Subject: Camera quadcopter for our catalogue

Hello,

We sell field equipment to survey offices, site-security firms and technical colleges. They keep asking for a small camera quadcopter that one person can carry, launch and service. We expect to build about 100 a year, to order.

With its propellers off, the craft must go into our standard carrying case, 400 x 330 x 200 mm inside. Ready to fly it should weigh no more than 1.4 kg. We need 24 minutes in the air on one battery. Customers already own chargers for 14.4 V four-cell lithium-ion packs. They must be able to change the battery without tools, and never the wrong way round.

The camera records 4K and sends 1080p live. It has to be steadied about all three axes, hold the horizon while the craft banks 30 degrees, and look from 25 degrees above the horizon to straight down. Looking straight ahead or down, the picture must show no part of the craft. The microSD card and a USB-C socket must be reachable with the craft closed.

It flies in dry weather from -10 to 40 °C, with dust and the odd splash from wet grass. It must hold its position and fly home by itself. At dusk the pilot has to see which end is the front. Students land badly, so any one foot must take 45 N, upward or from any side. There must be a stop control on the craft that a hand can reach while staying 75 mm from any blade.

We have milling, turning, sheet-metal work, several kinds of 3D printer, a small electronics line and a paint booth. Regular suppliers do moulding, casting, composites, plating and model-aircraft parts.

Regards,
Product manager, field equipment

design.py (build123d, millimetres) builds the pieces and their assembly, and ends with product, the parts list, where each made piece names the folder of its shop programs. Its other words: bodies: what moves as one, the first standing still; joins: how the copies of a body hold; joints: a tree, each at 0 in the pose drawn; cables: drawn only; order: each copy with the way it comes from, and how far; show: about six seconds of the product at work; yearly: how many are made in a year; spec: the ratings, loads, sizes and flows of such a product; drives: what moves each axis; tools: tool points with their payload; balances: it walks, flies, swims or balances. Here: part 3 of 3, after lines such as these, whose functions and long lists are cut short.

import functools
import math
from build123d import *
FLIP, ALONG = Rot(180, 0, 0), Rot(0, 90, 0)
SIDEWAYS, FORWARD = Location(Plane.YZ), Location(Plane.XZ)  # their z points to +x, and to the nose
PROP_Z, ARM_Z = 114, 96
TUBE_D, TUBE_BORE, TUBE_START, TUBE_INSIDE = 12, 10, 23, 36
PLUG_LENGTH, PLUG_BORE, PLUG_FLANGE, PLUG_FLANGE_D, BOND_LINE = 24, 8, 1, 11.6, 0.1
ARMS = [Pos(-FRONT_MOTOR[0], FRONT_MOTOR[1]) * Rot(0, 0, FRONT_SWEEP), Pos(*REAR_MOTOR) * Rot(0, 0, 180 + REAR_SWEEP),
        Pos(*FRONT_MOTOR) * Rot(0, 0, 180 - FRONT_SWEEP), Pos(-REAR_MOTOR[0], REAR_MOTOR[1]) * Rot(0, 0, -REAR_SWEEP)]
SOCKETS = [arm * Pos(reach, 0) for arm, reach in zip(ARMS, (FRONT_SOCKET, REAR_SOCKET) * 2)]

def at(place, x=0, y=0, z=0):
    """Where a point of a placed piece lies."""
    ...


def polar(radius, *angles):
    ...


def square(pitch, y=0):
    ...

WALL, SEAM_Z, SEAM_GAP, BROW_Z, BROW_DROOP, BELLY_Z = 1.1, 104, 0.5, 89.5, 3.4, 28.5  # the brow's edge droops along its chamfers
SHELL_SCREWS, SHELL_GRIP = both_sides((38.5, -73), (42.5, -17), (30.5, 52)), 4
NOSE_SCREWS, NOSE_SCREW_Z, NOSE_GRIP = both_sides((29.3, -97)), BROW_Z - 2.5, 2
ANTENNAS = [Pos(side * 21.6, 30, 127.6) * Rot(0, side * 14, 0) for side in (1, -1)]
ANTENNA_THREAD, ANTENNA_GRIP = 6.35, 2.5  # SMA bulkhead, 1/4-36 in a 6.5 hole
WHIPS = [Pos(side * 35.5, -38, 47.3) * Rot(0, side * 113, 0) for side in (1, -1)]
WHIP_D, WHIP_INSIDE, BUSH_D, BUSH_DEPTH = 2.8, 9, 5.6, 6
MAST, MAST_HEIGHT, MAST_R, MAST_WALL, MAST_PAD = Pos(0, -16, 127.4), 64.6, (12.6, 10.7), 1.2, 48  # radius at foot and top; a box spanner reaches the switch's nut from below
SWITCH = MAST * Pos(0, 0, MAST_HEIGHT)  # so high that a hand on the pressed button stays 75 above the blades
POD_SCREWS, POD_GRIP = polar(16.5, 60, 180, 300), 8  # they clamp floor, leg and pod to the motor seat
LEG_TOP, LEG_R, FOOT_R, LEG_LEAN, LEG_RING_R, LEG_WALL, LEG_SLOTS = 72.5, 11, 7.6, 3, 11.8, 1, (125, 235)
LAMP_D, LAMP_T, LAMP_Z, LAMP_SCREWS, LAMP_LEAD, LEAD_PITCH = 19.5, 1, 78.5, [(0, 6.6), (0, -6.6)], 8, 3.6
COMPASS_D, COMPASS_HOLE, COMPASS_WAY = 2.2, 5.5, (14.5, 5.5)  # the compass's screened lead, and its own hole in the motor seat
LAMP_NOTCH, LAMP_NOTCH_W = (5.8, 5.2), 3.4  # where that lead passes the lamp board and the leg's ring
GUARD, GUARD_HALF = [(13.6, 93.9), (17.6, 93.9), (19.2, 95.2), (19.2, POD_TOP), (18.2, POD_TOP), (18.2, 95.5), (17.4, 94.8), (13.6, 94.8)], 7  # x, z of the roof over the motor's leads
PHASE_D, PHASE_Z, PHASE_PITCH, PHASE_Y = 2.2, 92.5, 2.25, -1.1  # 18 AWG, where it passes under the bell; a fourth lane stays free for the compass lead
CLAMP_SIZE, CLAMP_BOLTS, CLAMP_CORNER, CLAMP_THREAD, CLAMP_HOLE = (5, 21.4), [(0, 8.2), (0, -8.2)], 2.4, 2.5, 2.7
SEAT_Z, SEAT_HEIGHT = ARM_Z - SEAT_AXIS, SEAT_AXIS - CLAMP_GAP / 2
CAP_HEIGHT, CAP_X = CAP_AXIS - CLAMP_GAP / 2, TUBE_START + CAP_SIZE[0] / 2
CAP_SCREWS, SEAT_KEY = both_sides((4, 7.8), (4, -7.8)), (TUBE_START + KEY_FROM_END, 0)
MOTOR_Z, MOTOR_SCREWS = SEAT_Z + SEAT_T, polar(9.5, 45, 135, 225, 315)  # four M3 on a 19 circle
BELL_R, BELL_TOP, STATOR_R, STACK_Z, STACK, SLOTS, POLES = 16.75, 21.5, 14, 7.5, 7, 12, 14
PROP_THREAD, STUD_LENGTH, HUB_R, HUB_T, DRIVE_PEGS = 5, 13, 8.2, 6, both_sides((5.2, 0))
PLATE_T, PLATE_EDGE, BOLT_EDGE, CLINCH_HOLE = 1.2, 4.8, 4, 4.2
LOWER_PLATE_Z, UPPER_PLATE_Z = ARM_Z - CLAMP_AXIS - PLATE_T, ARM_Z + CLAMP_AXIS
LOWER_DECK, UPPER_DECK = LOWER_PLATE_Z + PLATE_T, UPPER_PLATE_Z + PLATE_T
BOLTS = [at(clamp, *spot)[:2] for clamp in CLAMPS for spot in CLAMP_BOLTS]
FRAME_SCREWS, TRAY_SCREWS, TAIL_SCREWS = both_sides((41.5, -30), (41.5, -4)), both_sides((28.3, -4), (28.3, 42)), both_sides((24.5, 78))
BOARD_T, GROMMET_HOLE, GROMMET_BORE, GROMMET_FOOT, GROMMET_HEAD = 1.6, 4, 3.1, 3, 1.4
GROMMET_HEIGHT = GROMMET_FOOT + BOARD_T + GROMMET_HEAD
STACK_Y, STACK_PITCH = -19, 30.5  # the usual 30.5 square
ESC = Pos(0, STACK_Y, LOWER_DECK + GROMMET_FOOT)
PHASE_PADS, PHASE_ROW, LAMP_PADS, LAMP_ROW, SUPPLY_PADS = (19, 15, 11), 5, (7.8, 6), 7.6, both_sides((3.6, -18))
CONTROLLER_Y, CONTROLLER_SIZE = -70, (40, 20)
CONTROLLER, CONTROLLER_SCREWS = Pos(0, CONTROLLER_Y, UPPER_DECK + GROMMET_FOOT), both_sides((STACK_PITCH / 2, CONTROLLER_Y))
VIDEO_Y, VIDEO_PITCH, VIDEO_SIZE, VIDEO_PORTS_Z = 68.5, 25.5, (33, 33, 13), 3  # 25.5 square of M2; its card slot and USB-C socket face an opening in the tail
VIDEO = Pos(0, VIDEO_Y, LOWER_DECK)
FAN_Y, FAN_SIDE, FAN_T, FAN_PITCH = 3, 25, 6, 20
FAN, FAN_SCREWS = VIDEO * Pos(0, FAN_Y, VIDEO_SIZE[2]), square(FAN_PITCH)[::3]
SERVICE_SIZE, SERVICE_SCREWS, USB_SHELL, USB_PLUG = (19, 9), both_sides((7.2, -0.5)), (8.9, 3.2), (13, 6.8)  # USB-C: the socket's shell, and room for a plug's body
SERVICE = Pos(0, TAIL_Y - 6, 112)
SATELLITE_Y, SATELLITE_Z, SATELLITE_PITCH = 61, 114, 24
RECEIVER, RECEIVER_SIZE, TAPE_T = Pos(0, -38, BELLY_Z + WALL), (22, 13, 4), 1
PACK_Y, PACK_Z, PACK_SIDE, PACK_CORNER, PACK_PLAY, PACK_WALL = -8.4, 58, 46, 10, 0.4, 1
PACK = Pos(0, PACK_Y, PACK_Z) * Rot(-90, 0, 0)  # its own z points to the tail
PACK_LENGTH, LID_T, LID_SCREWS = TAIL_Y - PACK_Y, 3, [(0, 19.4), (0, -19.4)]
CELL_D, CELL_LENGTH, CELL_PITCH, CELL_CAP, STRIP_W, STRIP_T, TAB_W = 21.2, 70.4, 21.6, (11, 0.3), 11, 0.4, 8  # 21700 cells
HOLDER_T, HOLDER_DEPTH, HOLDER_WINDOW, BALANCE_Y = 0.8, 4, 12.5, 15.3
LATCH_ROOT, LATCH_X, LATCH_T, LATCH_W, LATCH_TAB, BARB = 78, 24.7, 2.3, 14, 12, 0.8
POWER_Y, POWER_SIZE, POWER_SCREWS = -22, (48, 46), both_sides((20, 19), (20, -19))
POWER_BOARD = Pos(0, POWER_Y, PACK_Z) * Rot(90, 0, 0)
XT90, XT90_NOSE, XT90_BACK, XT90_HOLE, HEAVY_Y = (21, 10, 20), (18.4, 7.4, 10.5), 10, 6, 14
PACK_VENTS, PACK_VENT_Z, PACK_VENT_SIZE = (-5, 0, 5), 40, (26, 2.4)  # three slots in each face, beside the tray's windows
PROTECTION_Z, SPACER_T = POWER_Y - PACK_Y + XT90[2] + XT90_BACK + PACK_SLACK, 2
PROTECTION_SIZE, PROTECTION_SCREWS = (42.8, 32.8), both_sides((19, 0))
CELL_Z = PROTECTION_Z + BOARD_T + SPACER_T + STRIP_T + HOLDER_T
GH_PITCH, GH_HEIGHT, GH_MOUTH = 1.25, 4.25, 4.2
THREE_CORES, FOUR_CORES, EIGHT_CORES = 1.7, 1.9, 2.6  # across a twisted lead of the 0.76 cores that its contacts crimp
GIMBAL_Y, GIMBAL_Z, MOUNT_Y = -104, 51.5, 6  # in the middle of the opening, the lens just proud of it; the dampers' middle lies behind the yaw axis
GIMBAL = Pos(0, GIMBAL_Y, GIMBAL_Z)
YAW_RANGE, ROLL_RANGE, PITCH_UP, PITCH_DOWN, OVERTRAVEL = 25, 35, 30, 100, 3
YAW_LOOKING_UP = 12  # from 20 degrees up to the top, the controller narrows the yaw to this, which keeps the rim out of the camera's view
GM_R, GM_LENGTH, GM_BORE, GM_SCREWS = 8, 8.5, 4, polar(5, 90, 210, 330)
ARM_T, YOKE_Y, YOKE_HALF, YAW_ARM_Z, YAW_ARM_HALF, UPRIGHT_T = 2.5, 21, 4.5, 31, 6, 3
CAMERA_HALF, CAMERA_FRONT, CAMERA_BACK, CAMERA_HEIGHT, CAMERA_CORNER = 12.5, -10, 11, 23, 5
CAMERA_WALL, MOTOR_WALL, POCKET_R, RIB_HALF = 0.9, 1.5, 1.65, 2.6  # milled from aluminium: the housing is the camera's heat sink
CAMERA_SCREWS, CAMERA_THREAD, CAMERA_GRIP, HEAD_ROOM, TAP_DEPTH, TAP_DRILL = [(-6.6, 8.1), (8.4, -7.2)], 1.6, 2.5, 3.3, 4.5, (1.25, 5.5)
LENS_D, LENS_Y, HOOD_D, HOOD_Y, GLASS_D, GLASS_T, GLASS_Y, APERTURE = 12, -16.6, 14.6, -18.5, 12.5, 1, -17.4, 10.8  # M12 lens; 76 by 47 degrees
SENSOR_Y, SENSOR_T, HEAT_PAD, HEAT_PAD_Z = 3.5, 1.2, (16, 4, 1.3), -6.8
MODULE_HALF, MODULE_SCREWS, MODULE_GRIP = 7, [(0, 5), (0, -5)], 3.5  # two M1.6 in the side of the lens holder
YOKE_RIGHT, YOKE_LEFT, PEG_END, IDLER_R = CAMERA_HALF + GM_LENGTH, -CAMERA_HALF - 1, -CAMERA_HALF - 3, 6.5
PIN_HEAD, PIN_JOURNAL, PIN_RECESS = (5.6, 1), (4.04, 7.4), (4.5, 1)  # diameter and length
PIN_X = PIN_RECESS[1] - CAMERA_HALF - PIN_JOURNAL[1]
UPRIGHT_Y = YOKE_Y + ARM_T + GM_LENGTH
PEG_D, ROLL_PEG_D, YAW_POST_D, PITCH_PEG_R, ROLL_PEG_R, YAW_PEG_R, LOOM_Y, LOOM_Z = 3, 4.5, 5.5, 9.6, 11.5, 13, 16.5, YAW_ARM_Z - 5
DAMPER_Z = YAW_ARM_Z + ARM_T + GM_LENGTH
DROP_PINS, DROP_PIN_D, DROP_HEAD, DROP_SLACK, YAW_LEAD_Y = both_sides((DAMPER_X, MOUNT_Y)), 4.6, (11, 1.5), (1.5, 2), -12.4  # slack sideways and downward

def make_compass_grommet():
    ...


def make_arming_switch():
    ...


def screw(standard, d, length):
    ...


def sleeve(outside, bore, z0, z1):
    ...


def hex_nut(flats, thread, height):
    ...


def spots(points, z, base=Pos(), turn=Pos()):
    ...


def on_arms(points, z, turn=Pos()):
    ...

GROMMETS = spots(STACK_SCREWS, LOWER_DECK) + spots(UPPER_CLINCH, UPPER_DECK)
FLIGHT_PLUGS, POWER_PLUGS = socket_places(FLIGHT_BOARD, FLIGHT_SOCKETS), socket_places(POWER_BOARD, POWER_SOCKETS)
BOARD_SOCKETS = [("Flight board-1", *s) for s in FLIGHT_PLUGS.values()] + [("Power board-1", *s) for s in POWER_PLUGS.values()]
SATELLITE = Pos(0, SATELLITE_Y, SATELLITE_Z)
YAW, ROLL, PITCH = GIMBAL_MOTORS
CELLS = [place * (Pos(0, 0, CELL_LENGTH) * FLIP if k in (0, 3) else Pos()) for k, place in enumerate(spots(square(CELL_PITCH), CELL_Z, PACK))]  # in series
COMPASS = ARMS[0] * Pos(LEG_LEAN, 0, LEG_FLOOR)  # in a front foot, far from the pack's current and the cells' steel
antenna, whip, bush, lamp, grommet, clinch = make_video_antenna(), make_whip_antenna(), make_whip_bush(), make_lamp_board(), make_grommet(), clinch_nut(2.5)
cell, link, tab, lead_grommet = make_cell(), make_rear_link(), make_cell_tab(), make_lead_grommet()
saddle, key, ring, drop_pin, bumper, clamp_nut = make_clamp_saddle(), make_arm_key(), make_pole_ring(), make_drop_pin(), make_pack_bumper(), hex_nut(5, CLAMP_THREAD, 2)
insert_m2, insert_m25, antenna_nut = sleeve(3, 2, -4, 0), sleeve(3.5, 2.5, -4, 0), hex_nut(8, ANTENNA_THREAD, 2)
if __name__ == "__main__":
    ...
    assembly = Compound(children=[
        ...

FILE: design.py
        *[place * whip for place in WHIPS],  # Whip antenna
        *[place * bush for place in WHIPS],  # Whip bush
        SWITCH * make_arming_switch(),  # Arming switch-1
        SWITCH * Pos(0, 0, -WALL) * FLIP * hex_nut(13, 8, 4),  # Switch nut-1
        *[place * grommet for place in GROMMETS],  # Grommet
        *[place * lead_grommet for place in on_arms([(LAMP_LEAD, 0)], SEAT_Z)],  # Lead grommet
        ARMS[0] * Pos(*COMPASS_WAY, SEAT_Z) * make_compass_grommet(),  # Compass grommet-1
        *[place * clamp_nut for place in spots(BOLTS, UPPER_DECK)],  # Clamp nut
        *[place * Pos(0, 0, -PLATE_T) * FLIP * clinch for place in GROMMETS],  # Stack nut
        *[place * sleeve(GROMMET_BORE, 2.6, 0, GROMMET_HEIGHT) for place in GROMMETS],  # Grommet sleeve
        *[place * insert_m2 for place in on_arms(POD_SCREWS, MOTOR_Z, FLIP) + spots(POWER_SCREWS, 0, POWER_BOARD) + spots(NOSE_SCREWS, NOSE_SCREW_Z)],  # Small insert
        *[place * insert_m25 for place in spots(FRAME_SCREWS + TAIL_SCREWS + TRAY_SCREWS, LOWER_PLATE_Z) + spots(SHELL_SCREWS, SEAM_Z, turn=FLIP)],  # Large insert
        *[place * screw("ISO7380", CLAMP_THREAD, 25) for place in spots(BOLTS, LOWER_PLATE_Z, turn=FLIP)],  # Clamp bolt
        *[place * Pos(0, 0, GROMMET_HEIGHT) * screw("ISO7380", 2.5, 10) for place in GROMMETS],  # Stack screw
        *[place * screw("ISO7380", 3, 6) for place in on_arms(MOTOR_SCREWS, SEAT_Z, FLIP)],  # Motor screw
        *[place * screw("ISO4762", 2, 14) for place in on_arms([(CAP_X + x, y) for x, y in CAP_SCREWS], SEAT_Z, FLIP)],  # Cap screw
        *[place * screw("ISO4762", 2, 14) for place in on_arms(POD_SCREWS, SEAT_Z - POD_GRIP, FLIP)],  # Pod screw
        *[place * screw("ISO4762", 2, 10) for place in spots(FAN_SCREWS, FAN_T, FAN)],  # Fan screw
        *[place * screw("ISO7380", 2.5, 6) for place in spots(FRAME_SCREWS + TAIL_SCREWS + TRAY_SCREWS, LOWER_DECK)],  # Frame screw
        *[place * screw("ISO7380", 2.5, 8) for place in spots(SHELL_SCREWS, SEAM_Z - SHELL_GRIP, turn=FLIP)],  # Shell screw

        *[place * screw("ISO4762", 2, 5) for place in spots(POWER_SCREWS, BOARD_T, POWER_BOARD) + spots(square(VIDEO_PITCH), -PLATE_T, VIDEO, FLIP) + spots(NOSE_SCREWS, NOSE_SCREW_Z + NOSE_GRIP)],  # Short screw
        *[place * screw("TAPPING", 2.2, 6.5) for place in on_arms(LAMP_SCREWS, LAMP_Z) + spots(square(SATELLITE_PITCH), 0, SATELLITE, FLIP) + spots(SERVICE_SCREWS, 0, SERVICE, FLIP)
          + spots(PROTECTION_SCREWS, PROTECTION_Z, PACK, FLIP) + spots(DROP_PINS, UPPER_DECK - GIMBAL_Z, GIMBAL)],  # Board screw
        *[place * screw("TAPPING", 2.2, 9.5) for place in spots(LID_SCREWS, PACK_LENGTH + WALL, PACK)],  # Lid screw
        *[place * screw("ISO4762", 1.6, 6) for place in spots(CAMERA_SCREWS, -CAMERA_GRIP, GIMBAL * SIDEWAYS, FLIP)],  # Camera screw
        *[place * screw("ISO4762", 1.6, 6) for place in spots(MODULE_SCREWS, -MODULE_HALF - MODULE_GRIP, GIMBAL * SIDEWAYS, FLIP)],  # Module screw
        GIMBAL * SIDEWAYS * Pos(0, 0, PIN_X - PIN_HEAD[1]) * FLIP * screw("ISO4762", 1.6, 12),  # Idler screw-1
        *[place * screw("ISO4762", 1.6, 4) for place in spots(GM_SCREWS, GM_LENGTH + MOTOR_WALL, PITCH) + spots(GM_SCREWS, -MOTOR_WALL, PITCH, FLIP)],  # Short gimbal screw
        *[place * screw("ISO4762", 1.6, 5) for place in spots(GM_SCREWS, GM_LENGTH + ARM_T, YAW) + spots(GM_SCREWS, -UPRIGHT_T, ROLL, FLIP)
          + spots(GM_SCREWS, GM_LENGTH + ARM_T, ROLL) + spots(GM_SCREWS, -ARM_T, YAW, FLIP)],  # Gimbal screw
    ])


# ---------------------------------------------------------------- wiring

def cable(d, finish, corners, base=Pos(), bend=4.2):
    """A cable laid straight from corner to corner and bent round each, at so many diameters. A corner is (x, y, z), or (x, y, z, body) off the airframe."""
    points = [Vector(at(base, *corner[:3])) for corner in corners]
    bodies = [corner[3] if len(corner) > 3 else "airframe" for corner in corners]
    ways = [(b - a).normalized() for a, b in zip(points, points[1:])]
    reach = [0, *[bend * d * math.tan(math.radians(a.get_angle(b)) / 2) for a, b in zip(ways, ways[1:])], 0]
    share = [min(1, (b - a).length / (p + q + 1e-9)) for a, b, p, q in zip(points, points[1:], reach, reach[1:])]
    through = [(bodies[0], points[0], ways[0])]
    for k in range(1, len(points) - 1):
        lead = reach[k] * min(share[k - 1], share[k])
        through += [(bodies[k], points[k] - ways[k - 1] * lead, ways[k - 1]), (bodies[k], points[k] + ways[k] * lead, ways[k])]
    through.append((bodies[-1], points[-1], ways[-1]))
    through = [b for a, b in zip([None, *through], through) if not a or (b[1] - a[1]).length > 0.4]
    return {"d": d, "finish": finish, "through": [[body, [round(v, 2) for v in point], [round(v, 3) for v in way]] for body, point, way in through]}


def mouth(socket, out=0):
    """The back of a plug on a board, or a point so far out from it."""
    return at(socket[1], 0, -GH_MOUTH - out, GH_HEIGHT / 2)


def under_guard(arm, v, low, radius, angle):
    """From under the pod's guard up into the tube, at that radius and angle in the plug's bore."""
    (u, w), = polar(radius, angle)
    return [at(arm, GUARD[1][0] - 0.4, v, low), at(arm, TUBE_START - 1.7, u, ARM_Z + w), at(arm, 50, u, ARM_Z + w)]


def arm_wires(arm, socket):
    """Three phases and the lamp's two leads, under the guard and through the tube to the speed controller."""
    x, y, _ = at(socket)
    side, row, pad_z = math.copysign(1, x), math.copysign(1, y - STACK_Y), BOARD_T + 1.6
    wires = []
    for pad_x, lane, colour in zip(PHASE_PADS, (side * row, 0, -side * row), ("red", "yellow", "black")):
        v, end = PHASE_PITCH * lane, at(ESC, side * pad_x, row * PHASE_ROW, pad_z)
        wires.append(cable(PHASE_D, colour + " rubber", [at(arm, 12.5, PHASE_Y + v, PHASE_Z), *under_guard(arm, PHASE_Y + v, PHASE_Z - 0.2, (PLUG_BORE - PHASE_D) / 2 - 0.1, 45 * lane - 108),
                                                        at(socket, 8, v, ARM_Z + 0.7), at(socket, TUBE_INSIDE + 4, v, ARM_Z + 0.7), (end[0], end[1] + row * 7.5, ARM_Z + 1), end]))
    for pad_x, lane in zip(LAMP_PADS, (side * row, -side * row)):
        v, end = 0.36 * lane, at(ESC, side * pad_x, row * LAMP_ROW, pad_z)
        wires.append(cable(0.7, "red rubber" if lane < 0 else "white rubber",
                           [at(arm, LAMP_LEAD, lane * LEAD_PITCH / 2, LAMP_Z), at(arm, LAMP_LEAD + 0.3, v, LAMP_Z + 7), at(arm, LAMP_LEAD - 0.3, v, MOTOR_Z + 1.5),
                            *under_guard(arm, PHASE_Y + lane * PHASE_PITCH / 2, MOTOR_Z + 1.5, (PLUG_BORE - 0.7) / 2, 22.5 * lane - 108),
                            at(socket, 8, v, ARM_Z - 0.8), at(socket, TUBE_INSIDE + 6, v, ARM_Z - 0.8), (end[0] + side, end[1] + row * 5, ARM_Z - 0.8), end], bend=3.1))
    return wires


def compass_lead():
    """Four cores in a screen: up the leg, through the lamp board's notch and its own grommet, and beside the phases to the flight board."""
    arm, socket, plug = ARMS[0], SOCKETS[0], FLIGHT_PLUGS["J9"]
    (u, v), (x, y, _), over = COMPASS_WAY, mouth(plug, 8), (PHASE_PITCH / 2, ARM_Z + 2.65)
    return cable(COMPASS_D, "grey rubber", [at(COMPASS, 2, 0, TAPE_T + 4), at(arm, 5, 4.5, LEG_TOP - 6), at(arm, *LAMP_NOTCH, LAMP_Z + 1.5), at(arm, u - 1, v + 0.3, SEAT_Z - 1.5),
                                            at(arm, u + 0.7, v - 0.1, MOTOR_Z + 1.5), at(arm, TUBE_START - 0.3, 2.2, ARM_Z - 0.1), at(arm, 50, 2.7, ARM_Z - 0.7), at(arm, 75, 2.8, ARM_Z + 2),
                                            at(socket, 8, *over), at(socket, TUBE_INSIDE + 6, *over), (-19, y + 4, ARM_Z + 4.5), (x, y + 4, ARM_Z + 4.5), mouth(plug, 8), mouth(plug)], bend=3.1)


def gimbal_loom(d, finish, start, lane, end):
    """From the camera or the yoke through the roll motor, up behind the yaw arm and through the yaw motor."""
    behind = UPRIGHT_Y + UPRIGHT_T + 5
    return cable(d, finish, [*start, (lane, behind, start[-1][2], "yaw arm"), (lane, behind, LOOM_Z, "yaw arm"), (lane, 0.3, LOOM_Z, "yaw arm"), *end], GIMBAL)


def from_camera(z, socket_z, lane):
    """From a plug behind the sensor round its board, out through the pitch motor and over the yoke's arm, to which it is tied."""
    board_y, round_x, outside, over = SENSOR_Y + SENSOR_T, CAMERA_HALF - 2.7, YOKE_RIGHT + ARM_T + 2.2, YOKE_HALF + 2.6 + z
    return [(-5, board_y + 0.7, socket_z, "camera"), (1, board_y + 2.9, socket_z / 2, "camera"), (round_x, board_y + 2.9, z, "camera"), (round_x, -0.5, z, "camera"),
            (outside, -0.5, z, "roll yoke"), (outside, LOOM_Y - 7, z + 1, "roll yoke"), (YOKE_RIGHT + 2.8, LOOM_Y - 1, over, "roll yoke"), (YOKE_RIGHT - 5, LOOM_Y, over, "roll yoke"),
            (GM_R, LOOM_Y, z, "roll yoke"), (lane, LOOM_Y, z, "roll yoke")]


def to_controller(x, y, socket_x):
    height, front = at(CONTROLLER, z=BOARD_T + 1.8)[2] - GIMBAL_Z, CONTROLLER_Y - CONTROLLER_SIZE[1] / 2 - GIMBAL_Y
    return [(x, y, DAMPER_Z + 8), (socket_x * 0.6, y + 1, height), (socket_x, front - 4, height), (socket_x, front, height)]


def video_port(x, out=0):
    return at(VIDEO, x, -VIDEO_SIZE[1] / 2 - 1.5 - out, 6.5)


def wiring():
    fc, pw = FLIGHT_PLUGS, POWER_PLUGS
    high, between, sideways = mouth(fc["J1"])[2], UPPER_PLATE_Z - 4.5, CONTROLLER_Y + 6
    local = lambda x, y, z: (x, y - GIMBAL_Y, z - GIMBAL_Z)
    receiver_top = TAPE_T + RECEIVER_SIZE[2] + 1.5
    return [
        *[wire for arm, socket in zip(ARMS, SOCKETS) for wire in arm_wires(arm, socket)],
        *[cable(3.6, colour, [at(POWER_BOARD, x, HEAVY_Y, BOARD_T), (x, STACK_Y + y, PACK_Z + HEAVY_Y), at(ESC, x, y, -1.2)]) for (x, y), colour in zip(SUPPLY_PADS, ("red rubber", "black rubber"))],
        cable(EIGHT_CORES, "red rubber", [mouth(pw["J3"]), mouth(pw["J3"], 9), mouth(fc["J1"], 8.5), mouth(fc["J1"])]),
        cable(EIGHT_CORES, "grey rubber", [mouth(fc["J2"]), mouth(fc["J2"], 8.5), (mouth(fc["J2"], 8.5)[0], STACK_Y, ARM_Z - 2), (-3, STACK_Y, ARM_Z - 2)]),
        cable(FOUR_CORES, "red rubber", [mouth(pw["J4"]), mouth(pw["J4"], 6.5), (-30, -14, between), (-10, -11, between), (-10, 11, between), video_port(-10, 7), video_port(-10)]),
        cable(FOUR_CORES, "red rubber", [mouth(pw["J5"]), mouth(pw["J5"], 10.5), (-38.5, -22, high + 3), (-30, sideways, high), (-CONTROLLER_SIZE[0] / 2, sideways, high)]),
        cable(FOUR_CORES, "grey rubber", [mouth(fc["J4"]), mouth(fc["J4"], 6), (8, -54, high + 5), (28, -52, high + 1), (28, sideways, high), (CONTROLLER_SIZE[0] / 2, sideways, high)]),
        *[cable(1.2, colour, [mouth(fc["J3"]), mouth(fc["J3"], 6.5), at(RECEIVER, 8, -14, 3), at(RECEIVER, 8, -RECEIVER_SIZE[1] / 2, 3)], Pos(x, 0))
          for x, colour in ((0.7, "red rubber"), (-0.7, "grey rubber"))],
        cable(FOUR_CORES, "grey rubber", [mouth(fc["J6"]), mouth(fc["J6"], 9), video_port(10, 9), video_port(10)]),
        cable(1, "red rubber", [at(FAN, 8, -FAN_SIDE / 2, 1.5), at(FAN, 8, -FAN_SIDE / 2 - 5, 1.5), at(FAN, -1, -FAN_SIDE / 2 - 5, 1.5)]),
        compass_lead(),
        # The leads to the roof lie in loops, so that it can be lifted and unplugged
        cable(FOUR_CORES, "grey rubber", [mouth(fc["J5"]), mouth(fc["J5"], 8), (-29, 21, high), (-29, 36, high), at(SATELLITE, -2.5, -25, -GH_HEIGHT / 2), at(SATELLITE, -2.5, -15, -GH_HEIGHT / 2)]),
        cable(FOUR_CORES, "black rubber", [mouth(fc["J8"]), mouth(fc["J8"], 4), (-17, 22, high - 5), (-17, 44, ARM_Z), (-22, 58, high - 6), (-20, 70, high - 4),
                                    at(SERVICE, 0, -12, -GH_HEIGHT / 2), at(SERVICE, 0, -SERVICE_SIZE[1] / 2, -GH_HEIGHT / 2)]),
        cable(THREE_CORES, "yellow rubber", [mouth(fc["J7"]), mouth(fc["J7"], 8), (30, 18, high + 2), at(MAST, 30, 0, -9.9), at(MAST, z=-9.9), at(SWITCH, z=-11)]),
        *[cable(1.4, "black rubber", [at(antenna, z=-7), at(antenna, z=-11.8), (1.5 * x, -30, 120), (0.6 * x, -30, 120), (0.6 * x, 16, 120),
                                      at(VIDEO, x, -27, VIDEO_SIZE[2] + 1), at(VIDEO, x, -15, VIDEO_SIZE[2] + 1)]) for antenna, x in zip(ANTENNAS, (13.5, -13.5))],
        *[cable(1.1, "black rubber", [at(whip, z=-WHIP_INSIDE), at(whip, z=-WHIP_INSIDE - 9), at(RECEIVER, x, 0, 21), at(RECEIVER, x, 0, receiver_top)]) for whip, x in zip(WHIPS, (8, -8))],
        *[cable(0.9, "white rubber", [(0, y, CELL_Z + CELL_LENGTH + HOLDER_T), (0, y, PROTECTION_Z + BOARD_T)], PACK) for y in (BALANCE_Y, -BALANCE_Y)],
        cable(0.9, "black rubber", [(x, BALANCE_Y + 0.9, z) for x, z in ((0, PROTECTION_Z + BOARD_T), (0, PACK_VENT_Z), (1.2, LATCH_ROOT - 10))], PACK),  # the thermistor, taped to a cell behind the vents
        gimbal_loom(1.2, "black rubber", from_camera(0.55, 4, -1.15), -1.15,
                    [local(-1.15, GIMBAL_Y + 0.3, between), local(0, 11, between), local(*video_port(0, 7)), local(*video_port(0))]),
        gimbal_loom(1, "grey rubber", from_camera(-0.65, -2.7, 0), 0, to_controller(0, 0.3, -3)),
        gimbal_loom(1, "blue rubber", [(YOKE_RIGHT - 1.4, GM_R, 0, "roll yoke"), (YOKE_RIGHT - 1.4, LOOM_Y + 1.2, 0, "roll yoke"), (1.1, LOOM_Y + 1.2, 0, "roll yoke")], 1.1, to_controller(1.1, 0.3, 3)),
        cable(1, "blue rubber", [(0, UPRIGHT_Y - 1.4, GM_R, "yaw arm"), (0, UPRIGHT_Y - 1.4, LOOM_Z - 1.2, "yaw arm"), (0, -0.9, LOOM_Z - 1.2, "yaw arm"), *to_controller(0, -0.9, -9)], GIMBAL),
        cable(1, "blue rubber", [(0, -GM_R, DAMPER_Z - 1.4), (0, YAW_LEAD_Y, DAMPER_Z - 1.4), (0, YAW_LEAD_Y, DAMPER_Z + 5), *to_controller(5, -1, 9)], GIMBAL),
    ]


# ---------------------------------------------------------------- product

ABOVE, BELOW, NOSEWARD, TAILWARD = (0, 0, 1), (0, 0, -1), (0, -1, 0), (0, 1, 0)
WHITE, BLUE, BLACK, ANODISED = "#f1f2f4 paint", "#6479ae paint", "#1b1c1f plastic", "#2a2d33 anodised"
MOTOR = "brushless outrunner motor 2807, 1300 rpm/V, 12 slots and 14 poles, 14.4 V 160 W continuous"
GIMBAL_MOTOR = "brushless gimbal motor 16 x 8.5, 9 V 1 W, hollow shaft, with bearings and magnetic encoder"


def some(name, first=1, count=1):
    return [f"{name}-{k}" for k in range(first, first + count)]


def put(copies, way=None, travel=20):
    return {"put": [copies] if isinstance(copies, str) else copies, **({"from": [round(v, 4) for v in way], "travel": travel} if way else {})}


def group(name, *steps):
    return {"group": name, "steps": list(steps)}


def cushions(first, count):
    """A board's grommets, and the sleeves on which its screws tighten."""
    return put(some("Grommet", first, count), BELOW, 10), put(some("Grommet sleeve", first, count), ABOVE, 10)


def toward(place, x=0, y=0, z=0):
    return tuple(Vector(at(place, x, y, z)) - Vector(at(place)))


def made(folder, material, finish):
    return {"folder": folder, "material": material, "finish": finish}


def unit(name, finish, grams, **more):
    return {"bought": name, "finish": finish, "grams": grams, **more}


def threads(points, d, pitch, z0, z1, male=False):
    return [{"male": male, "d": d, "pitch": pitch, "from": [x, y, z0], "to": [x, y, z1]} for x, y in points]


def limb(k):
    """The copies on rotor k's arm that differ between front and rear."""
    end, n = ("Front", "Rear")[(k + 1) % 2], (k + 1) // 2
    pod = {1: "Front pod right-1", 3: "Front pod left-1"}.get(k, f"Rear pod-{n}")
    return pod, f"{end} tube-{n}", f"{end} pod floor-{n}", f"{end} leg-{n}", f"{end} bezel-{n}", f"Propeller {'CCW' if k < 3 else 'CW'}-{2 - k % 2}"


def arm_steps(k):
    pod, carbon, floor, leg, ring, _ = limb(k)
    inward, low, top = toward(ARMS[k - 1], 1), 2 * k - 1, 2 * k
    compass = [put("Compass tape-1", ABOVE, 90), put("Compass-1", ABOVE, 90)] if k == 1 else []
    return [
        group(f"motor {k}", put([f"Motor stator-{k}", f"Motor winding-{k}"]), put([f"Bearing outer-{low}", f"Bearing inner-{low}"], BELOW, 8),
              put([f"Bearing outer-{top}", f"Bearing inner-{top}"], ABOVE, 8), put(f"Motor bell-{k}", ABOVE, 25), put(f"Shaft clip-{k}", toward(ARMS[k - 1], -1), 10)),
        group(f"tube {k}", put(carbon), put(f"Tube plug-{low}", toward(ARMS[k - 1], -1), 25), put(f"Tube plug-{top}", inward, 25)),
        group(f"spinner {k}", put(f"Spinner-{k}"), put(f"Lock nut-{k}", BELOW, 10)),
        group(f"seat {k}", put(f"Motor seat-{k}"), put(f"Arm key-{k}", BELOW, 10), put([f"Lead grommet-{k}", *["Compass grommet-1"] * (k == 1)], BELOW)),
        group(f"keyed half {k}", put(f"Clamp half-{top}"), put(f"Arm key-{k + 4}", ABOVE, 10)),
        group(f"foot {k}", put(floor), put(leg, ABOVE, 90), *compass, put(f"Lamp board-{k}", ABOVE), put(some("Board screw", low, 2), ABOVE)),
        group(f"arm {k}", put(pod), put(some("Small insert", 3 * k - 2, 3), BELOW), put(f"Seat cap-{k}", BELOW, 30), put(f"@tube {k}", inward, 35),
              put(f"@seat {k}", BELOW, 25), put(some("Cap screw", 4 * k - 3, 4), BELOW, 25), put(f"@motor {k}", ABOVE, 25), put(some("Motor screw", 4 * k - 3, 4), BELOW),
              put(ring, ABOVE), put(f"@foot {k}", BELOW), put(some("Pod screw", 3 * k - 2, 3), BELOW)),
    ]


def arm_joins(k):
    pod, carbon, _, _, ring, _ = limb(k)
    pair = (2 * k - 1, 2 * k)
    return [[ring, pod, "glue"], [f"Lock nut-{k}", f"Spinner-{k}", "glue"], [f"Shaft clip-{k}", f"Motor bell-{k}", "snap"], [f"Motor seat-{k}", carbon, "clamp"], [f"Seat cap-{k}", carbon, "clamp"],
            *[[insert, pod, "press"] for insert in some("Small insert", 3 * k - 2, 3)],
            *[[f"Tube plug-{n}", carbon, "glue"] for n in pair], *[[f"Clamp {half}-{n}", carbon, "clamp"] for n in pair for half in ("saddle", "half")],
            [f"Arm key-{k}", f"Motor seat-{k}", "press"], [f"Arm key-{k + 4}", f"Clamp half-{2 * k}", "press"],
            *[[f"Bearing outer-{n}", f"Motor stator-{k}", "press"] for n in pair], *[[f"Bearing inner-{n}", f"Motor bell-{k}", "press"] for n in pair]]


ROTOR_NUMBERS = (1, 2, 3, 4)
SOCKET_COPIES = [(f"Socket {ways} way-{n}", card) for ways in (3, 4, 5, 8) for n, card in enumerate([card for card, w, _ in BOARD_SOCKETS if w == ways], 1)]
RIGHT, LEFT = (1, 0, 0), (-1, 0, 0)

product = {
    "name": "Camera quadcopter with three-axis gimbal",
    "yearly": 100,
    "balances": True,  # it flies
    "pieces": {
        "Lower shell": made("lower_shell", "PA12", WHITE),
        "Upper shell": made("upper_shell", "PA12", WHITE),
        "Nose": made("nose", "PA12", "#101113 paint"),
        "Lower plate": made("lower_plate", "aluminium 6061-T6", ANODISED),
        "Upper plate": made("upper_plate", "aluminium 6061-T6", ANODISED),
        "Clamp saddle": made("clamp_saddle", "aluminium 6061-T6", "aluminium"),
        "Clamp half": made("clamp_half", "aluminium 6061-T6", "aluminium"),
        "Tube plug": made("tube_plug", "phenolic laminate", "#6b4a2b plastic"),
        "Motor seat": made("motor_seat", "aluminium 7075-T6", "aluminium"),
        "Seat cap": made("seat_cap", "aluminium 6061-T6", "aluminium"),
        "Front pod right": made("front_pod_right", "PA12", WHITE),
        "Front pod left": made("front_pod_left", "PA12", WHITE),
        "Rear pod": made("rear_pod", "PA12", BLUE),
        "Front pod floor": made("front_pod_floor", "PA12", WHITE),
        "Rear pod floor": made("rear_pod_floor", "PA12", BLUE),
        "Front leg": made("leg", "PA12", "#f1f2f4 plastic"),
        "Rear leg": made("leg", "PA12", "#8fa4dc plastic"),
        "Front bezel": made("front_bezel", "aluminium 6061-T6", "#39414c anodised"),
        "Rear bezel": made("rear_bezel", "aluminium 6061-T6", "#4c5f8f anodised"),
        "Spinner": made("spinner", "aluminium 6061-T6", "aluminium"),
        "Damper plate": made("damper_plate", "PA12", BLACK),
        "Drop pin": made("drop_pin", "PA12", BLACK),
        "Yaw arm": made("yaw_arm", "PA12", BLACK),
        "Roll yoke": made("roll_yoke", "PA12", BLACK),
        "Camera motor half": made("camera_motor_half", "aluminium 6061-T6", "#17181b anodised"),
        "Camera idler half": made("camera_idler_half", "aluminium 6061-T6", "#17181b anodised"),
        "Lens hood": made("lens_hood", "PA12", BLACK),
        "Idler pin": made("idler_pin", "acetal (POM)", BLACK),
        "Battery tray": made("battery_tray", "PA12", BLACK),
        "Battery case": made("battery_case", "PA12", "#55585e plastic"),
        "Battery lid": made("battery_lid", "PA12", "#55585e plastic"),
        "Front holder": made("front_holder", "PA12", "#55585e plastic"),
        "Rear holder": made("rear_holder", "PA12", "#55585e plastic"),
        "Power board": made("power_board", "FR4", "black plastic"),
        "Flight board": made("flight_board", "FR4", "green plastic"),
        "Lamp board": made("lamp_board", "FR4", "white plastic"),
        "Front tube": unit("carbon fibre tube 12 x 10, cut to 129 and cross-drilled", "#131416 plastic", 7, material="carbon fibre"),
        "Rear tube": unit("carbon fibre tube 12 x 10, cut to 125 and cross-drilled", "#131416 plastic", 6.8, material="carbon fibre"),
        "Motor stator": unit(MOTOR, "#4a4e55 paint", 15.5, threads=threads(MOTOR_SCREWS, 3, 0.5, 0, 3)),
        "Motor winding": unit(MOTOR, "copper", 8),
        "Motor bell": unit(MOTOR, "#2b3038 paint", 18.5, threads=threads([(0, 0)], PROP_THREAD, 0.8, BELL_TOP + STUD_LENGTH, BELL_TOP + 3, True)),
        "Propeller CCW": unit("propeller 7 x 4 inch, two blades, anticlockwise", BLACK, 6, material="PA6-GF30"),
        "Propeller CW": unit("propeller 7 x 4 inch, two blades, clockwise", BLACK, 6, material="PA6-GF30"),
        "Gimbal stator": unit(GIMBAL_MOTOR, "#4a4e55 paint", 3.5, threads=threads(GM_SCREWS, 1.6, 0.35, 0, 3.2)),
        "Gimbal rotor": unit(GIMBAL_MOTOR, ANODISED, 3.5, threads=threads(GM_SCREWS, 1.6, 0.35, GM_LENGTH, 5.5)),
        "Camera module": unit("4K camera module 3.3 V 1 W with M12 lens in an aluminium holder, and inertial sensor", "#15171c plastic", 8,
                              threads=[{"male": False, "d": 1.6, "pitch": 0.35, "from": [-MODULE_HALF, y, 0], "to": [3.2 - MODULE_HALF, y, 0]} for _, y in MODULE_SCREWS]),
        "Front window": unit("optical glass window 12.5 x 1, anti-reflection coated", "clear", 0.3, material="glass"),
        "Heat pad": unit("soft thermal gap pad 16 x 4 x 1.5, 6 W/mK", "#8d93a0 rubber", 0.3, material="silicone"),
        "Damper": unit("gimbal damper ball 9 x 11", "#3c3f45 rubber", 0.5, material="silicone"),
        "Grommet": unit("board grommet 3.1 for a 4 mm hole", "#2f6fd0 rubber", 0.1, material="silicone"),
        "Grommet sleeve": unit("brass spacer 3.1 x 2.6 x 6", "brass", 0.11, material="brass"),
        "Lead grommet": unit("cable grommet 2 for a 3 mm hole", "black rubber", 0.03, material="silicone"),
        "Compass grommet": unit("cable grommet 4.5 for a 5.5 mm hole", "black rubber", 0.05, material="silicone"),
        "Cell": unit("tabless lithium-ion cell 21700, 3.6 V 5 Ah, 70 A continuous, 7 milliohm", "#2e7d6b plastic", 69, material="nickel-plated steel"),
        "Pole ring": unit("self-adhesive fish-paper insulating ring 20 x 11.5 x 0.3", "#4f6b55 plastic", 0.07, material="card"),
        # The strips have a copper core for the 68 A; their material is that of the faces which are spot-welded
        "Rear link": unit("clad welding strip 11 x 0.4, 80 A, dimpled", "nickel", 1.3, material="nickel-plated steel"),
        "Front link": unit("clad welding strip 11 x 0.4, 80 A, dimpled, with solder tab", "nickel", 1.45, material="nickel-plated steel"),
        "Cell tab": unit("clad welding tab 11 x 0.4, 80 A, dimpled", "nickel", 0.6, material="nickel-plated steel"),
        "Protection board": unit("4S smart protection board 14.4 V 80 A continuous with SMBus gauge, balancer and thermistor; it trips on a short, at 160 A, and has an under-voltage cut-off that acts only at idle", "#1f4f9c plastic", 8),
        "Battery socket": unit("XT90(2+2) socket for boards, 90 A, with two signal contacts", "#e6b422 plastic", 7),
        "Battery plug": unit("XT90(2+2) plug for boards, 90 A, with two signal contacts", "#e6b422 plastic", 7),
        "Cell pad": unit("self-adhesive foam pad 38 x 28 x 4", "#303030 rubber", 0.4, material="foam"),
        "Pack bumper": unit("self-adhesive foam pad 24 x 5 x 1.5", "#303030 rubber", 0.05, material="foam"),
        "Socket 3 way": unit("JST GH socket and plug, 3 ways", "#e9e2cf plastic", 0.25),
        "Socket 4 way": unit("JST GH socket and plug, 4 ways", "#e9e2cf plastic", 0.3),
        "Socket 5 way": unit("JST GH socket and plug, 5 ways", "#e9e2cf plastic", 0.35),
        "Socket 8 way": unit("JST GH socket and plug, 8 ways", "#e9e2cf plastic", 0.5),
        "Speed controller": unit("four-channel brushless speed controller, 4S, 45 A a channel, with lamp pads", "#20242b plastic", 15),
        "Gimbal controller": unit("three-axis gimbal controller 9 V, 1 A a channel, with encoder inputs", "#1f4f9c plastic", 5),
        "Video transmitter": unit("1080p video transmitter and 4K recorder 9 V 6 W with heat sink, microSD slot and USB-C", "aluminium", 22,
                                  threads=threads(square(VIDEO_PITCH), 2, 0.4, 0, 4.5) + threads([(x, y + FAN_Y) for x, y in FAN_SCREWS], 2, 0.4, VIDEO_SIZE[2], VIDEO_SIZE[2] - 5)),
        "Fan": unit("fan 25 x 25 x 6, 5 V 0.5 W", BLACK, 3.5),
        "Service port": unit("USB-C socket on a breakout board, with JST GH socket", "#20242b plastic", 1.5),
        "Compass": unit("three-axis compass module 5 V 0.01 W", "#1f4f9c plastic", 0.3),
        "Compass tape": unit("double-sided foam tape 7 x 7 x 1", "#303030 rubber", 0.02, material="foam"),
        "Satellite receiver": unit("satellite receiver with patch antenna, 5 V 0.2 W", "#b99a6b plastic", 11),
        "Control receiver": unit("control and telemetry receiver with two antenna ports, 5 V 0.6 W", "#20242b plastic", 2.5),
        "Receiver tape": unit("double-sided foam tape 22 x 13 x 1", "#303030 rubber", 0.1, material="foam"),
        "Video antenna": unit("5.8 GHz circularly polarised antenna with SMA bulkhead", BLACK, 6, threads=threads([(0, 0)], ANTENNA_THREAD, 0.706, -7, 0, True)),
        "Antenna nut": unit("SMA bulkhead nut 1/4-36", "brass", 0.4, material="brass", threads=threads([(0, 0)], ANTENNA_THREAD, 0.706, 0, 2)),
        "Whip antenna": unit("2.4 GHz whip antenna", BLACK, 2),
        "Whip bush": unit("rubber bush 2.5 x 6.1", "black rubber", 0.2, material="rubber EPDM"),
        "Arming switch": unit("latching push switch 8 mm with lamp, 3.3 V signal", "stainless steel", 3, threads=threads([(0, 0)], 8, 0.75, -7, 0, True)),
        **{name: {"bought": standard} for name, standard in {
            "Bearing outer": "BEARING 684", "Bearing inner": "BEARING 684", "Shaft clip": "DIN6799 3.2", "Switch nut": "ISO4035 M8x0.75", "Lock nut": "ISO7040 M5",
            "Clamp nut": "ISO4032 M2.5", "Stack nut": "CLINCH M2.5", "Arm key": "ISO2338 2.5x5", "Fan screw": "ISO4762 M2x10", "Module screw": "ISO4762 M1.6x6", "Idler screw": "ISO4762 M1.6x12",
            "Small insert": "INSERT M2x4", "Large insert": "INSERT M2.5x4", "Clamp bolt": "ISO7380 M2.5x25", "Stack screw": "ISO7380 M2.5x10", "Motor screw": "ISO7380 M3x6",
            "Cap screw": "ISO4762 M2x14", "Pod screw": "ISO4762 M2x14", "Frame screw": "ISO7380 M2.5x6", "Shell screw": "ISO7380 M2.5x8", "Short screw": "ISO4762 M2x5",
            "Board screw": "TAPPING 2.2x6.5", "Lid screw": "TAPPING 2.2x9.5", "Camera screw": "ISO4762 M1.6x6", "Short gimbal screw": "ISO4762 M1.6x4",
            "Gimbal screw": "ISO4762 M1.6x5"}.items()},
    },
    "bodies": {
        "airframe": ["Lower shell-1"],
        **{f"rotor {k}": [f"Motor bell-{k}", *some("Bearing inner", 2 * k - 1, 2), f"Shaft clip-{k}", limb(k)[5], f"Spinner-{k}", f"Lock nut-{k}"] for k in ROTOR_NUMBERS},
        "yaw arm": ["Yaw arm-1", "Gimbal rotor-1", "Gimbal stator-2", *some("Gimbal screw", 1, 6)],
        "roll yoke": ["Roll yoke-1", "Gimbal rotor-2", "Gimbal stator-3", "Bearing outer-9", *some("Gimbal screw", 7, 3), *some("Short gimbal screw", 4, 3)],
        "camera": ["Camera motor half-1", "Camera idler half-1", "Camera module-1", "Gimbal rotor-3", "Idler pin-1", "Bearing inner-9", *some("Camera screw", 1, 2), *some("Short gimbal screw", 1, 3),
                   *some("Module screw", 1, 2), "Idler screw-1", "Lens hood-1", "Front window-1", "Heat pad-1"],
    },
    # Screws into metal threads are set with thread locker, the propellers' nuts lock by their nylon collars
    "joins": [
        *[join for k in ROTOR_NUMBERS for join in arm_joins(k)],
        ["Front window-1", "Lens hood-1", "glue"], ["Lens hood-1", "Camera module-1", "glue"], ["Heat pad-1", "Camera module-1", "glue"], ["Bearing outer-9", "Roll yoke-1", "glue"],
        *[[copy, host, "press"] for copies, host in (
            (some("Stack nut", 1, 4), "Lower plate-1"), (some("Stack nut", 5, 6), "Upper plate-1"),
            (some("Small insert", 13, 4), "Battery tray-1"), (some("Small insert", 17, 2), "Nose-1"),
            (some("Large insert", 1, 6), "Lower shell-1"), (some("Large insert", 7, 4), "Battery tray-1"), (some("Large insert", 11, 6), "Upper shell-1"),
            (some("Whip bush", 1, 2), "Lower shell-1"), (["Bearing inner-9"], "Idler pin-1")) for copy in copies],
        *[[f"Whip antenna-{k}", f"Whip bush-{k}", "press"] for k in (1, 2)],
        *[[damper, plate, "snap"] for damper in some("Damper", 1, 4) for plate in ("Damper plate-1", "Upper plate-1")],
        *[[socket, card, "solder"] for socket, card in SOCKET_COPIES], ["Battery plug-1", "Power board-1", "solder"],
        ["Receiver tape-1", "Lower shell-1", "glue"], ["Control receiver-1", "Receiver tape-1", "glue"], ["Compass tape-1", "Front leg-1", "glue"], ["Compass-1", "Compass tape-1", "glue"],
        *[[strip, f"Cell-{k}", "weld"] for strip, cells in (("Rear link-1", (3, 4)), ("Rear link-2", (1, 2)), ("Front link-1", (1, 3)), ("Cell tab-1", (4,)), ("Cell tab-2", (2,))) for k in cells],
        *[[copy, "Protection board-1", "solder"] for copy in ("Front link-1", "Cell tab-1", "Cell tab-2", "Battery socket-1")],
        *[[copy, f"Cell-{k}", "glue"] for k in (1, 2, 3, 4) for copy in (f"Pole ring-{k}", "Front holder-1", "Rear holder-1")],
        *[[bumper, "Battery tray-1", "glue"] for bumper in some("Pack bumper", 1, 2)], ["Cell pad-1", "Battery lid-1", "glue"], ["Battery case-1", "Lower shell-1", "snap"],
    ],
    "joints": [
        *[{"name": f"rotor {k}", "type": "hinge", "on": "airframe", "moves": f"rotor {k}", "at": at(ARMS[k - 1], z=PROP_Z), "axis": ABOVE} for k in ROTOR_NUMBERS],
        {"name": "yaw", "type": "hinge", "on": "airframe", "moves": "yaw arm", "at": at(YAW, z=GM_LENGTH / 2), "axis": ABOVE, "range": [-YAW_RANGE, YAW_RANGE]},
        {"name": "roll", "type": "hinge", "on": "yaw arm", "moves": "roll yoke", "at": at(ROLL, z=GM_LENGTH / 2), "axis": TAILWARD, "range": [-ROLL_RANGE, ROLL_RANGE]},
        {"name": "pitch", "type": "hinge", "on": "roll yoke", "moves": "camera", "at": at(GIMBAL), "axis": LEFT, "range": [-PITCH_DOWN, PITCH_UP]},
    ],
    "drives": [  # direct drive; a rotor gives 7.3 mN m an ampere, so 11 A rated and 16 A peak, and 16,000 rpm at most
        *[{"joint": f"rotor {k}", "by": [f"Motor stator-{k}", f"Motor bell-{k}"], "rated": 0.08, "peak": 0.12, "speed": 16000 * 6} for k in ROTOR_NUMBERS],
        *[{"joint": axis, "by": [f"Gimbal stator-{k}", f"Gimbal rotor-{k}"], "rated": 0.008, "peak": 0.015, "speed": 100} for k, axis in enumerate(("yaw", "roll", "pitch"), 1)],
    ],
    "tools": [{"on": "Camera module-1", "at": at(GIMBAL, y=HOOD_Y), "payload_kg": 0}],  # the camera is the only payload

    # Rails
    #   14.4 V (12 to 16.8), 12 A mean, 68 A with all four rotors at their peak (4 x 16.4 + 2): 70 A cells, 80 A strips and protection board, XT90,
    #     shunts on the power board, 12 AWG silicone pair to the speed controller. The flight controller eases the throttle off above 60 A.
    #     The pack never opens in flight but on a short. Its gauge sends each cell's volts and the temperature over SMBus: the XT90's signal contacts, J3 of the power board, J1 of the flight board.
    #     The flight controller warns at 50 C or 3.3 V on a cell, holds the draw to 20 A and turns home at 55 C or 3.1 V, and lands at 65 C or 2.9 V; it won't arm without the gauge's answer.
    #     A pack left in the craft switches itself off: the protection board opens once a cell is under 3 V and the draw has stayed under 3 A for a minute.
    #     The charger wakes it, unless a cell has sunk under 2 V.
    #   9 V 1.5 A: converter on the power board; J4 to the video transmitter, which feeds its fan, J5 to the gimbal controller
    #   5 V 1.2 A: converter on the power board; J3 to J1 of the flight board, with the voltage and current signals and the pack's SMBus
    #   3.3 V 0.3 A: regulator on the flight board, for its processor, gyroscope, barometer and throttle buffer
    # Drivers and inputs
    #   rotors 1 to 4: one 45 A channel each, three 18 AWG phases through the tube; back-EMF in place of encoders, no brakes; throttle from J2 of the flight board
    #   lamps: a resettable fuse, a resistor that holds a short to 1.1 A, and a transistor on the flight board; J2, the speed controller's lamp pads, two leads through each tube
    #   yaw, roll and pitch motors with their encoders, and the camera's inertial sensor: gimbal controller, one loom each through the hollow shafts; commands from J4
    #     Except on the way home, the flight controller holds the nose between 5 degrees down and 10 up, which keeps the camera's tilt range
    #   camera: micro-coaxial loom through the pitch, roll and yaw shafts to the video transmitter, which feeds it and the two capped antennas; overlay data from J6.
    #     It is threaded first, its 2.8 x 1 plug lengthwise (3.2 across with the loom beside it, in bores of 4); the other looms' crimped contacts get their housings after threading
    #   control receiver with its two whips: J3; satellite receiver: J5; USB service port: J8
    #   compass: J9, the only 5-way socket, with a resettable fuse and a resistor of its own; a screened lead through the first arm, its screen grounded on pin 5, which gets its plug's housing after threading
    #   arming switch: J7, the only 3-way socket (contact, lamp, ground); when it is open the throttle buffer is off, its outputs are pulled low, and the speed controller stops all four rotors.
    #     After a battery change the processor sends no throttle until it has seen the switch open
    "cables": wiring(),
    "order": [  # the rotors' motors come assembled, and leads are threaded as their pieces go in; the arms' leads are soldered and sealed before the deck goes on
        *[step for k in ROTOR_NUMBERS for step in arm_steps(k)],
        group("power", put("Power board-1"), put("Battery plug-1", TAILWARD), put([s for s, card in SOCKET_COPIES if card == "Power board-1"], NOSEWARD)),
        group("tray", put("Battery tray-1"), put(some("Small insert", 13, 4), NOSEWARD), put(some("Large insert", 7, 4), ABOVE), put(some("Pack bumper", 1, 2), TAILWARD, 60),
              put("@power", NOSEWARD, 30), put(some("Short screw", 1, 4), NOSEWARD)),
        group("speed controller", put("Speed controller-1"), *cushions(1, 4)),
        group("frame", put("Lower plate-1"), put(some("Stack nut", 1, 4), BELOW), put(some("Clamp saddle", 1, 8), ABOVE), put(some("Clamp bolt", 1, 16), BELOW, 30),
              put("Video transmitter-1", ABOVE), put(some("Short screw", 5, 4), BELOW), put("Fan-1", ABOVE), put(some("Fan screw", 1, 2), ABOVE), put("@tray", BELOW),
              put(some("Frame screw", 7, 4), ABOVE, 30), put("@speed controller", ABOVE), put(some("Stack screw", 1, 4), ABOVE)),
        group("lens", put("Camera module-1"), put("Lens hood-1", NOSEWARD), put("Front window-1", NOSEWARD), put("Heat pad-1", TAILWARD)),
        group("module", put("Camera idler half-1"), put("@lens", RIGHT, 25), put(some("Module screw", 1, 2), LEFT)),
        group("camera", put("Camera motor half-1"), put(["Gimbal stator-3", "Gimbal rotor-3"], RIGHT), put(some("Short gimbal screw", 1, 3), LEFT, 25), put("@module", LEFT, 25),
              put(some("Camera screw", 1, 2), LEFT)),
        group("yoke", put("Roll yoke-1"), put(["Bearing outer-9", "Bearing inner-9"], LEFT), put(["Gimbal stator-2", "Gimbal rotor-2"], TAILWARD), put(some("Gimbal screw", 7, 3), NOSEWARD, 40),
              put("@camera", NOSEWARD, 30), put("Idler pin-1", LEFT), put("Idler screw-1", LEFT), put(some("Short gimbal screw", 4, 3), RIGHT)),
        group("gimbal", put("Yaw arm-1"), put(["Gimbal stator-1", "Gimbal rotor-1"], ABOVE), put(some("Gimbal screw", 1, 3), BELOW), put("@yoke", NOSEWARD, 55), put(some("Gimbal screw", 4, 3), TAILWARD),
              put("Damper plate-1", ABOVE), put(some("Gimbal screw", 10, 3), ABOVE), put(some("Damper", 1, 4), ABOVE)),
        group("flight controller", put("Flight board-1"), put([s for s, card in SOCKET_COPIES if card == "Flight board-1"], ABOVE), *cushions(5, 4)),
        group("gimbal controller", put("Gimbal controller-1"), *cushions(9, 2)),
        group("deck", put("Upper plate-1"), put(some("Stack nut", 5, 6), BELOW), put("@gimbal", BELOW), put("Drop pin-1", RIGHT), put("Drop pin-2", LEFT), put(some("Board screw", 17, 2), ABOVE),
              put("@flight controller", ABOVE), put("@gimbal controller", ABOVE), put(some("Stack screw", 5, 6), ABOVE)),
        group("nose", put("Nose-1"), put(some("Small insert", 17, 2), ABOVE)),
        group("roof", put("Upper shell-1"), put(some("Large insert", 11, 6), BELOW), put(["Satellite receiver-1", "Service port-1"], BELOW), put(some("Board screw", 9, 6), BELOW),
              put("Arming switch-1", ABOVE), put("Switch nut-1", BELOW, 80),
              *[step for k, place in enumerate(ANTENNAS, 1) for step in (put(f"Video antenna-{k}", toward(place, z=1)), put(f"Antenna nut-{k}", toward(place, z=-1)))]),
        *[group(f"cell {k}", put(f"Cell-{k}"), put(f"Pole ring-{k}", toward(place, z=1), 5)) for k, place in enumerate(CELLS, 1)],
        group("protection", put("Protection board-1"), put("Battery socket-1", NOSEWARD)),
        # All strips are welded while both ends are open; the board then goes over their tabs
        group("cells", put("Front holder-1"), *[put(f"@cell {k}", TAILWARD, 80) for k in (1, 2, 3, 4)], put("Rear holder-1", TAILWARD), put(some("Rear link", 1, 2), TAILWARD),
              put(["Front link-1", *some("Cell tab", 1, 2)], NOSEWARD), put("@protection", NOSEWARD), put(some("Board screw", 15, 2), NOSEWARD, 30)),
        group("lid", put("Battery lid-1"), put("Cell pad-1", NOSEWARD)),
        group("battery", put("Battery case-1"), put("@cells", TAILWARD, 110), put("@lid", TAILWARD), put(some("Lid screw", 1, 2), TAILWARD)),
        put("Lower shell-1"), put(some("Large insert", 1, 6), ABOVE, 30),
        *[step for k, place in enumerate(WHIPS, 1) for step in (put(f"Whip bush-{k}", toward(place, z=-1), 12), put(f"Whip antenna-{k}", toward(place, z=1)))],
        put("Receiver tape-1", ABOVE, 80), put("Control receiver-1", ABOVE, 80),
        put("@frame", ABOVE, 80), put(some("Frame screw", 1, 6), ABOVE, 30),
        *[put(f"@arm {k}", toward(ARMS[k - 1], -1), 45) for k in ROTOR_NUMBERS],
        put(some("Clamp half", 1, 8)[::2], ABOVE), *[put(f"@keyed half {k}", ABOVE) for k in ROTOR_NUMBERS], put("@nose", NOSEWARD, 65), put(some("Short screw", 9, 2), ABOVE, 25),
        {"put": ["@deck"], "path": [[0, 0, 7], [0, MOUNT_Y + 0.3, 0], [0, 0, 70]]},  # down into the well, forward until the lens is in the opening, and down over the studs
        put(some("Clamp nut", 1, 16), ABOVE, 30), put("@roof", ABOVE, 25), put(some("Shell screw", 1, 6), BELOW, 80),
        put("@battery", TAILWARD, 110), put([limb(k)[5] for k in ROTOR_NUMBERS], ABOVE), *[put(f"@spinner {k}", ABOVE) for k in ROTOR_NUMBERS],
    ],
    "show": [
        {"move": {**{f"rotor {k}": turns * (360 if k < 3 else -360) for k in ROTOR_NUMBERS}, **pose}, "seconds": 1, "steady": True}
        for turns, pose in ((2, {"yaw": YAW_LOOKING_UP, "pitch": PITCH_UP}), (5, {"yaw": YAW_RANGE, "pitch": 0}), (9, {"yaw": -YAW_RANGE, "pitch": -20}), (13, {"yaw": 0, "roll": ROLL_RANGE}),
                            (17, {"roll": -ROLL_RANGE, "pitch": -45}), (21, {"roll": 0, "pitch": -90}), (23, {"pitch": 0}))
    ],
    "spec": {"grams": 1000,
             "volts": 14.4, "watts": 173, "run_hours": 0.4,
             "loads": [{"on": "Propeller CCW-1", "newtons": 10, "way": ABOVE, "at": at(ARMS[0], z=PROP_Z)},
                       {"on": "Front leg-1", "newtons": 45, "way": ABOVE, "at": at(ARMS[0], LEG_LEAN)},  # a landing at 4 g on one foot
                       {"on": "Rear leg-1", "newtons": 45, "way": toward(ARMS[1], -1), "at": at(ARMS[1], LEG_LEAN, 0, 3)},  # and a foot that catches, along its arm
                       {"on": "Front leg-2", "newtons": 45, "way": toward(ARMS[2], y=1), "at": at(ARMS[2], LEG_LEAN, 0, 3)}]},  # or across it
}
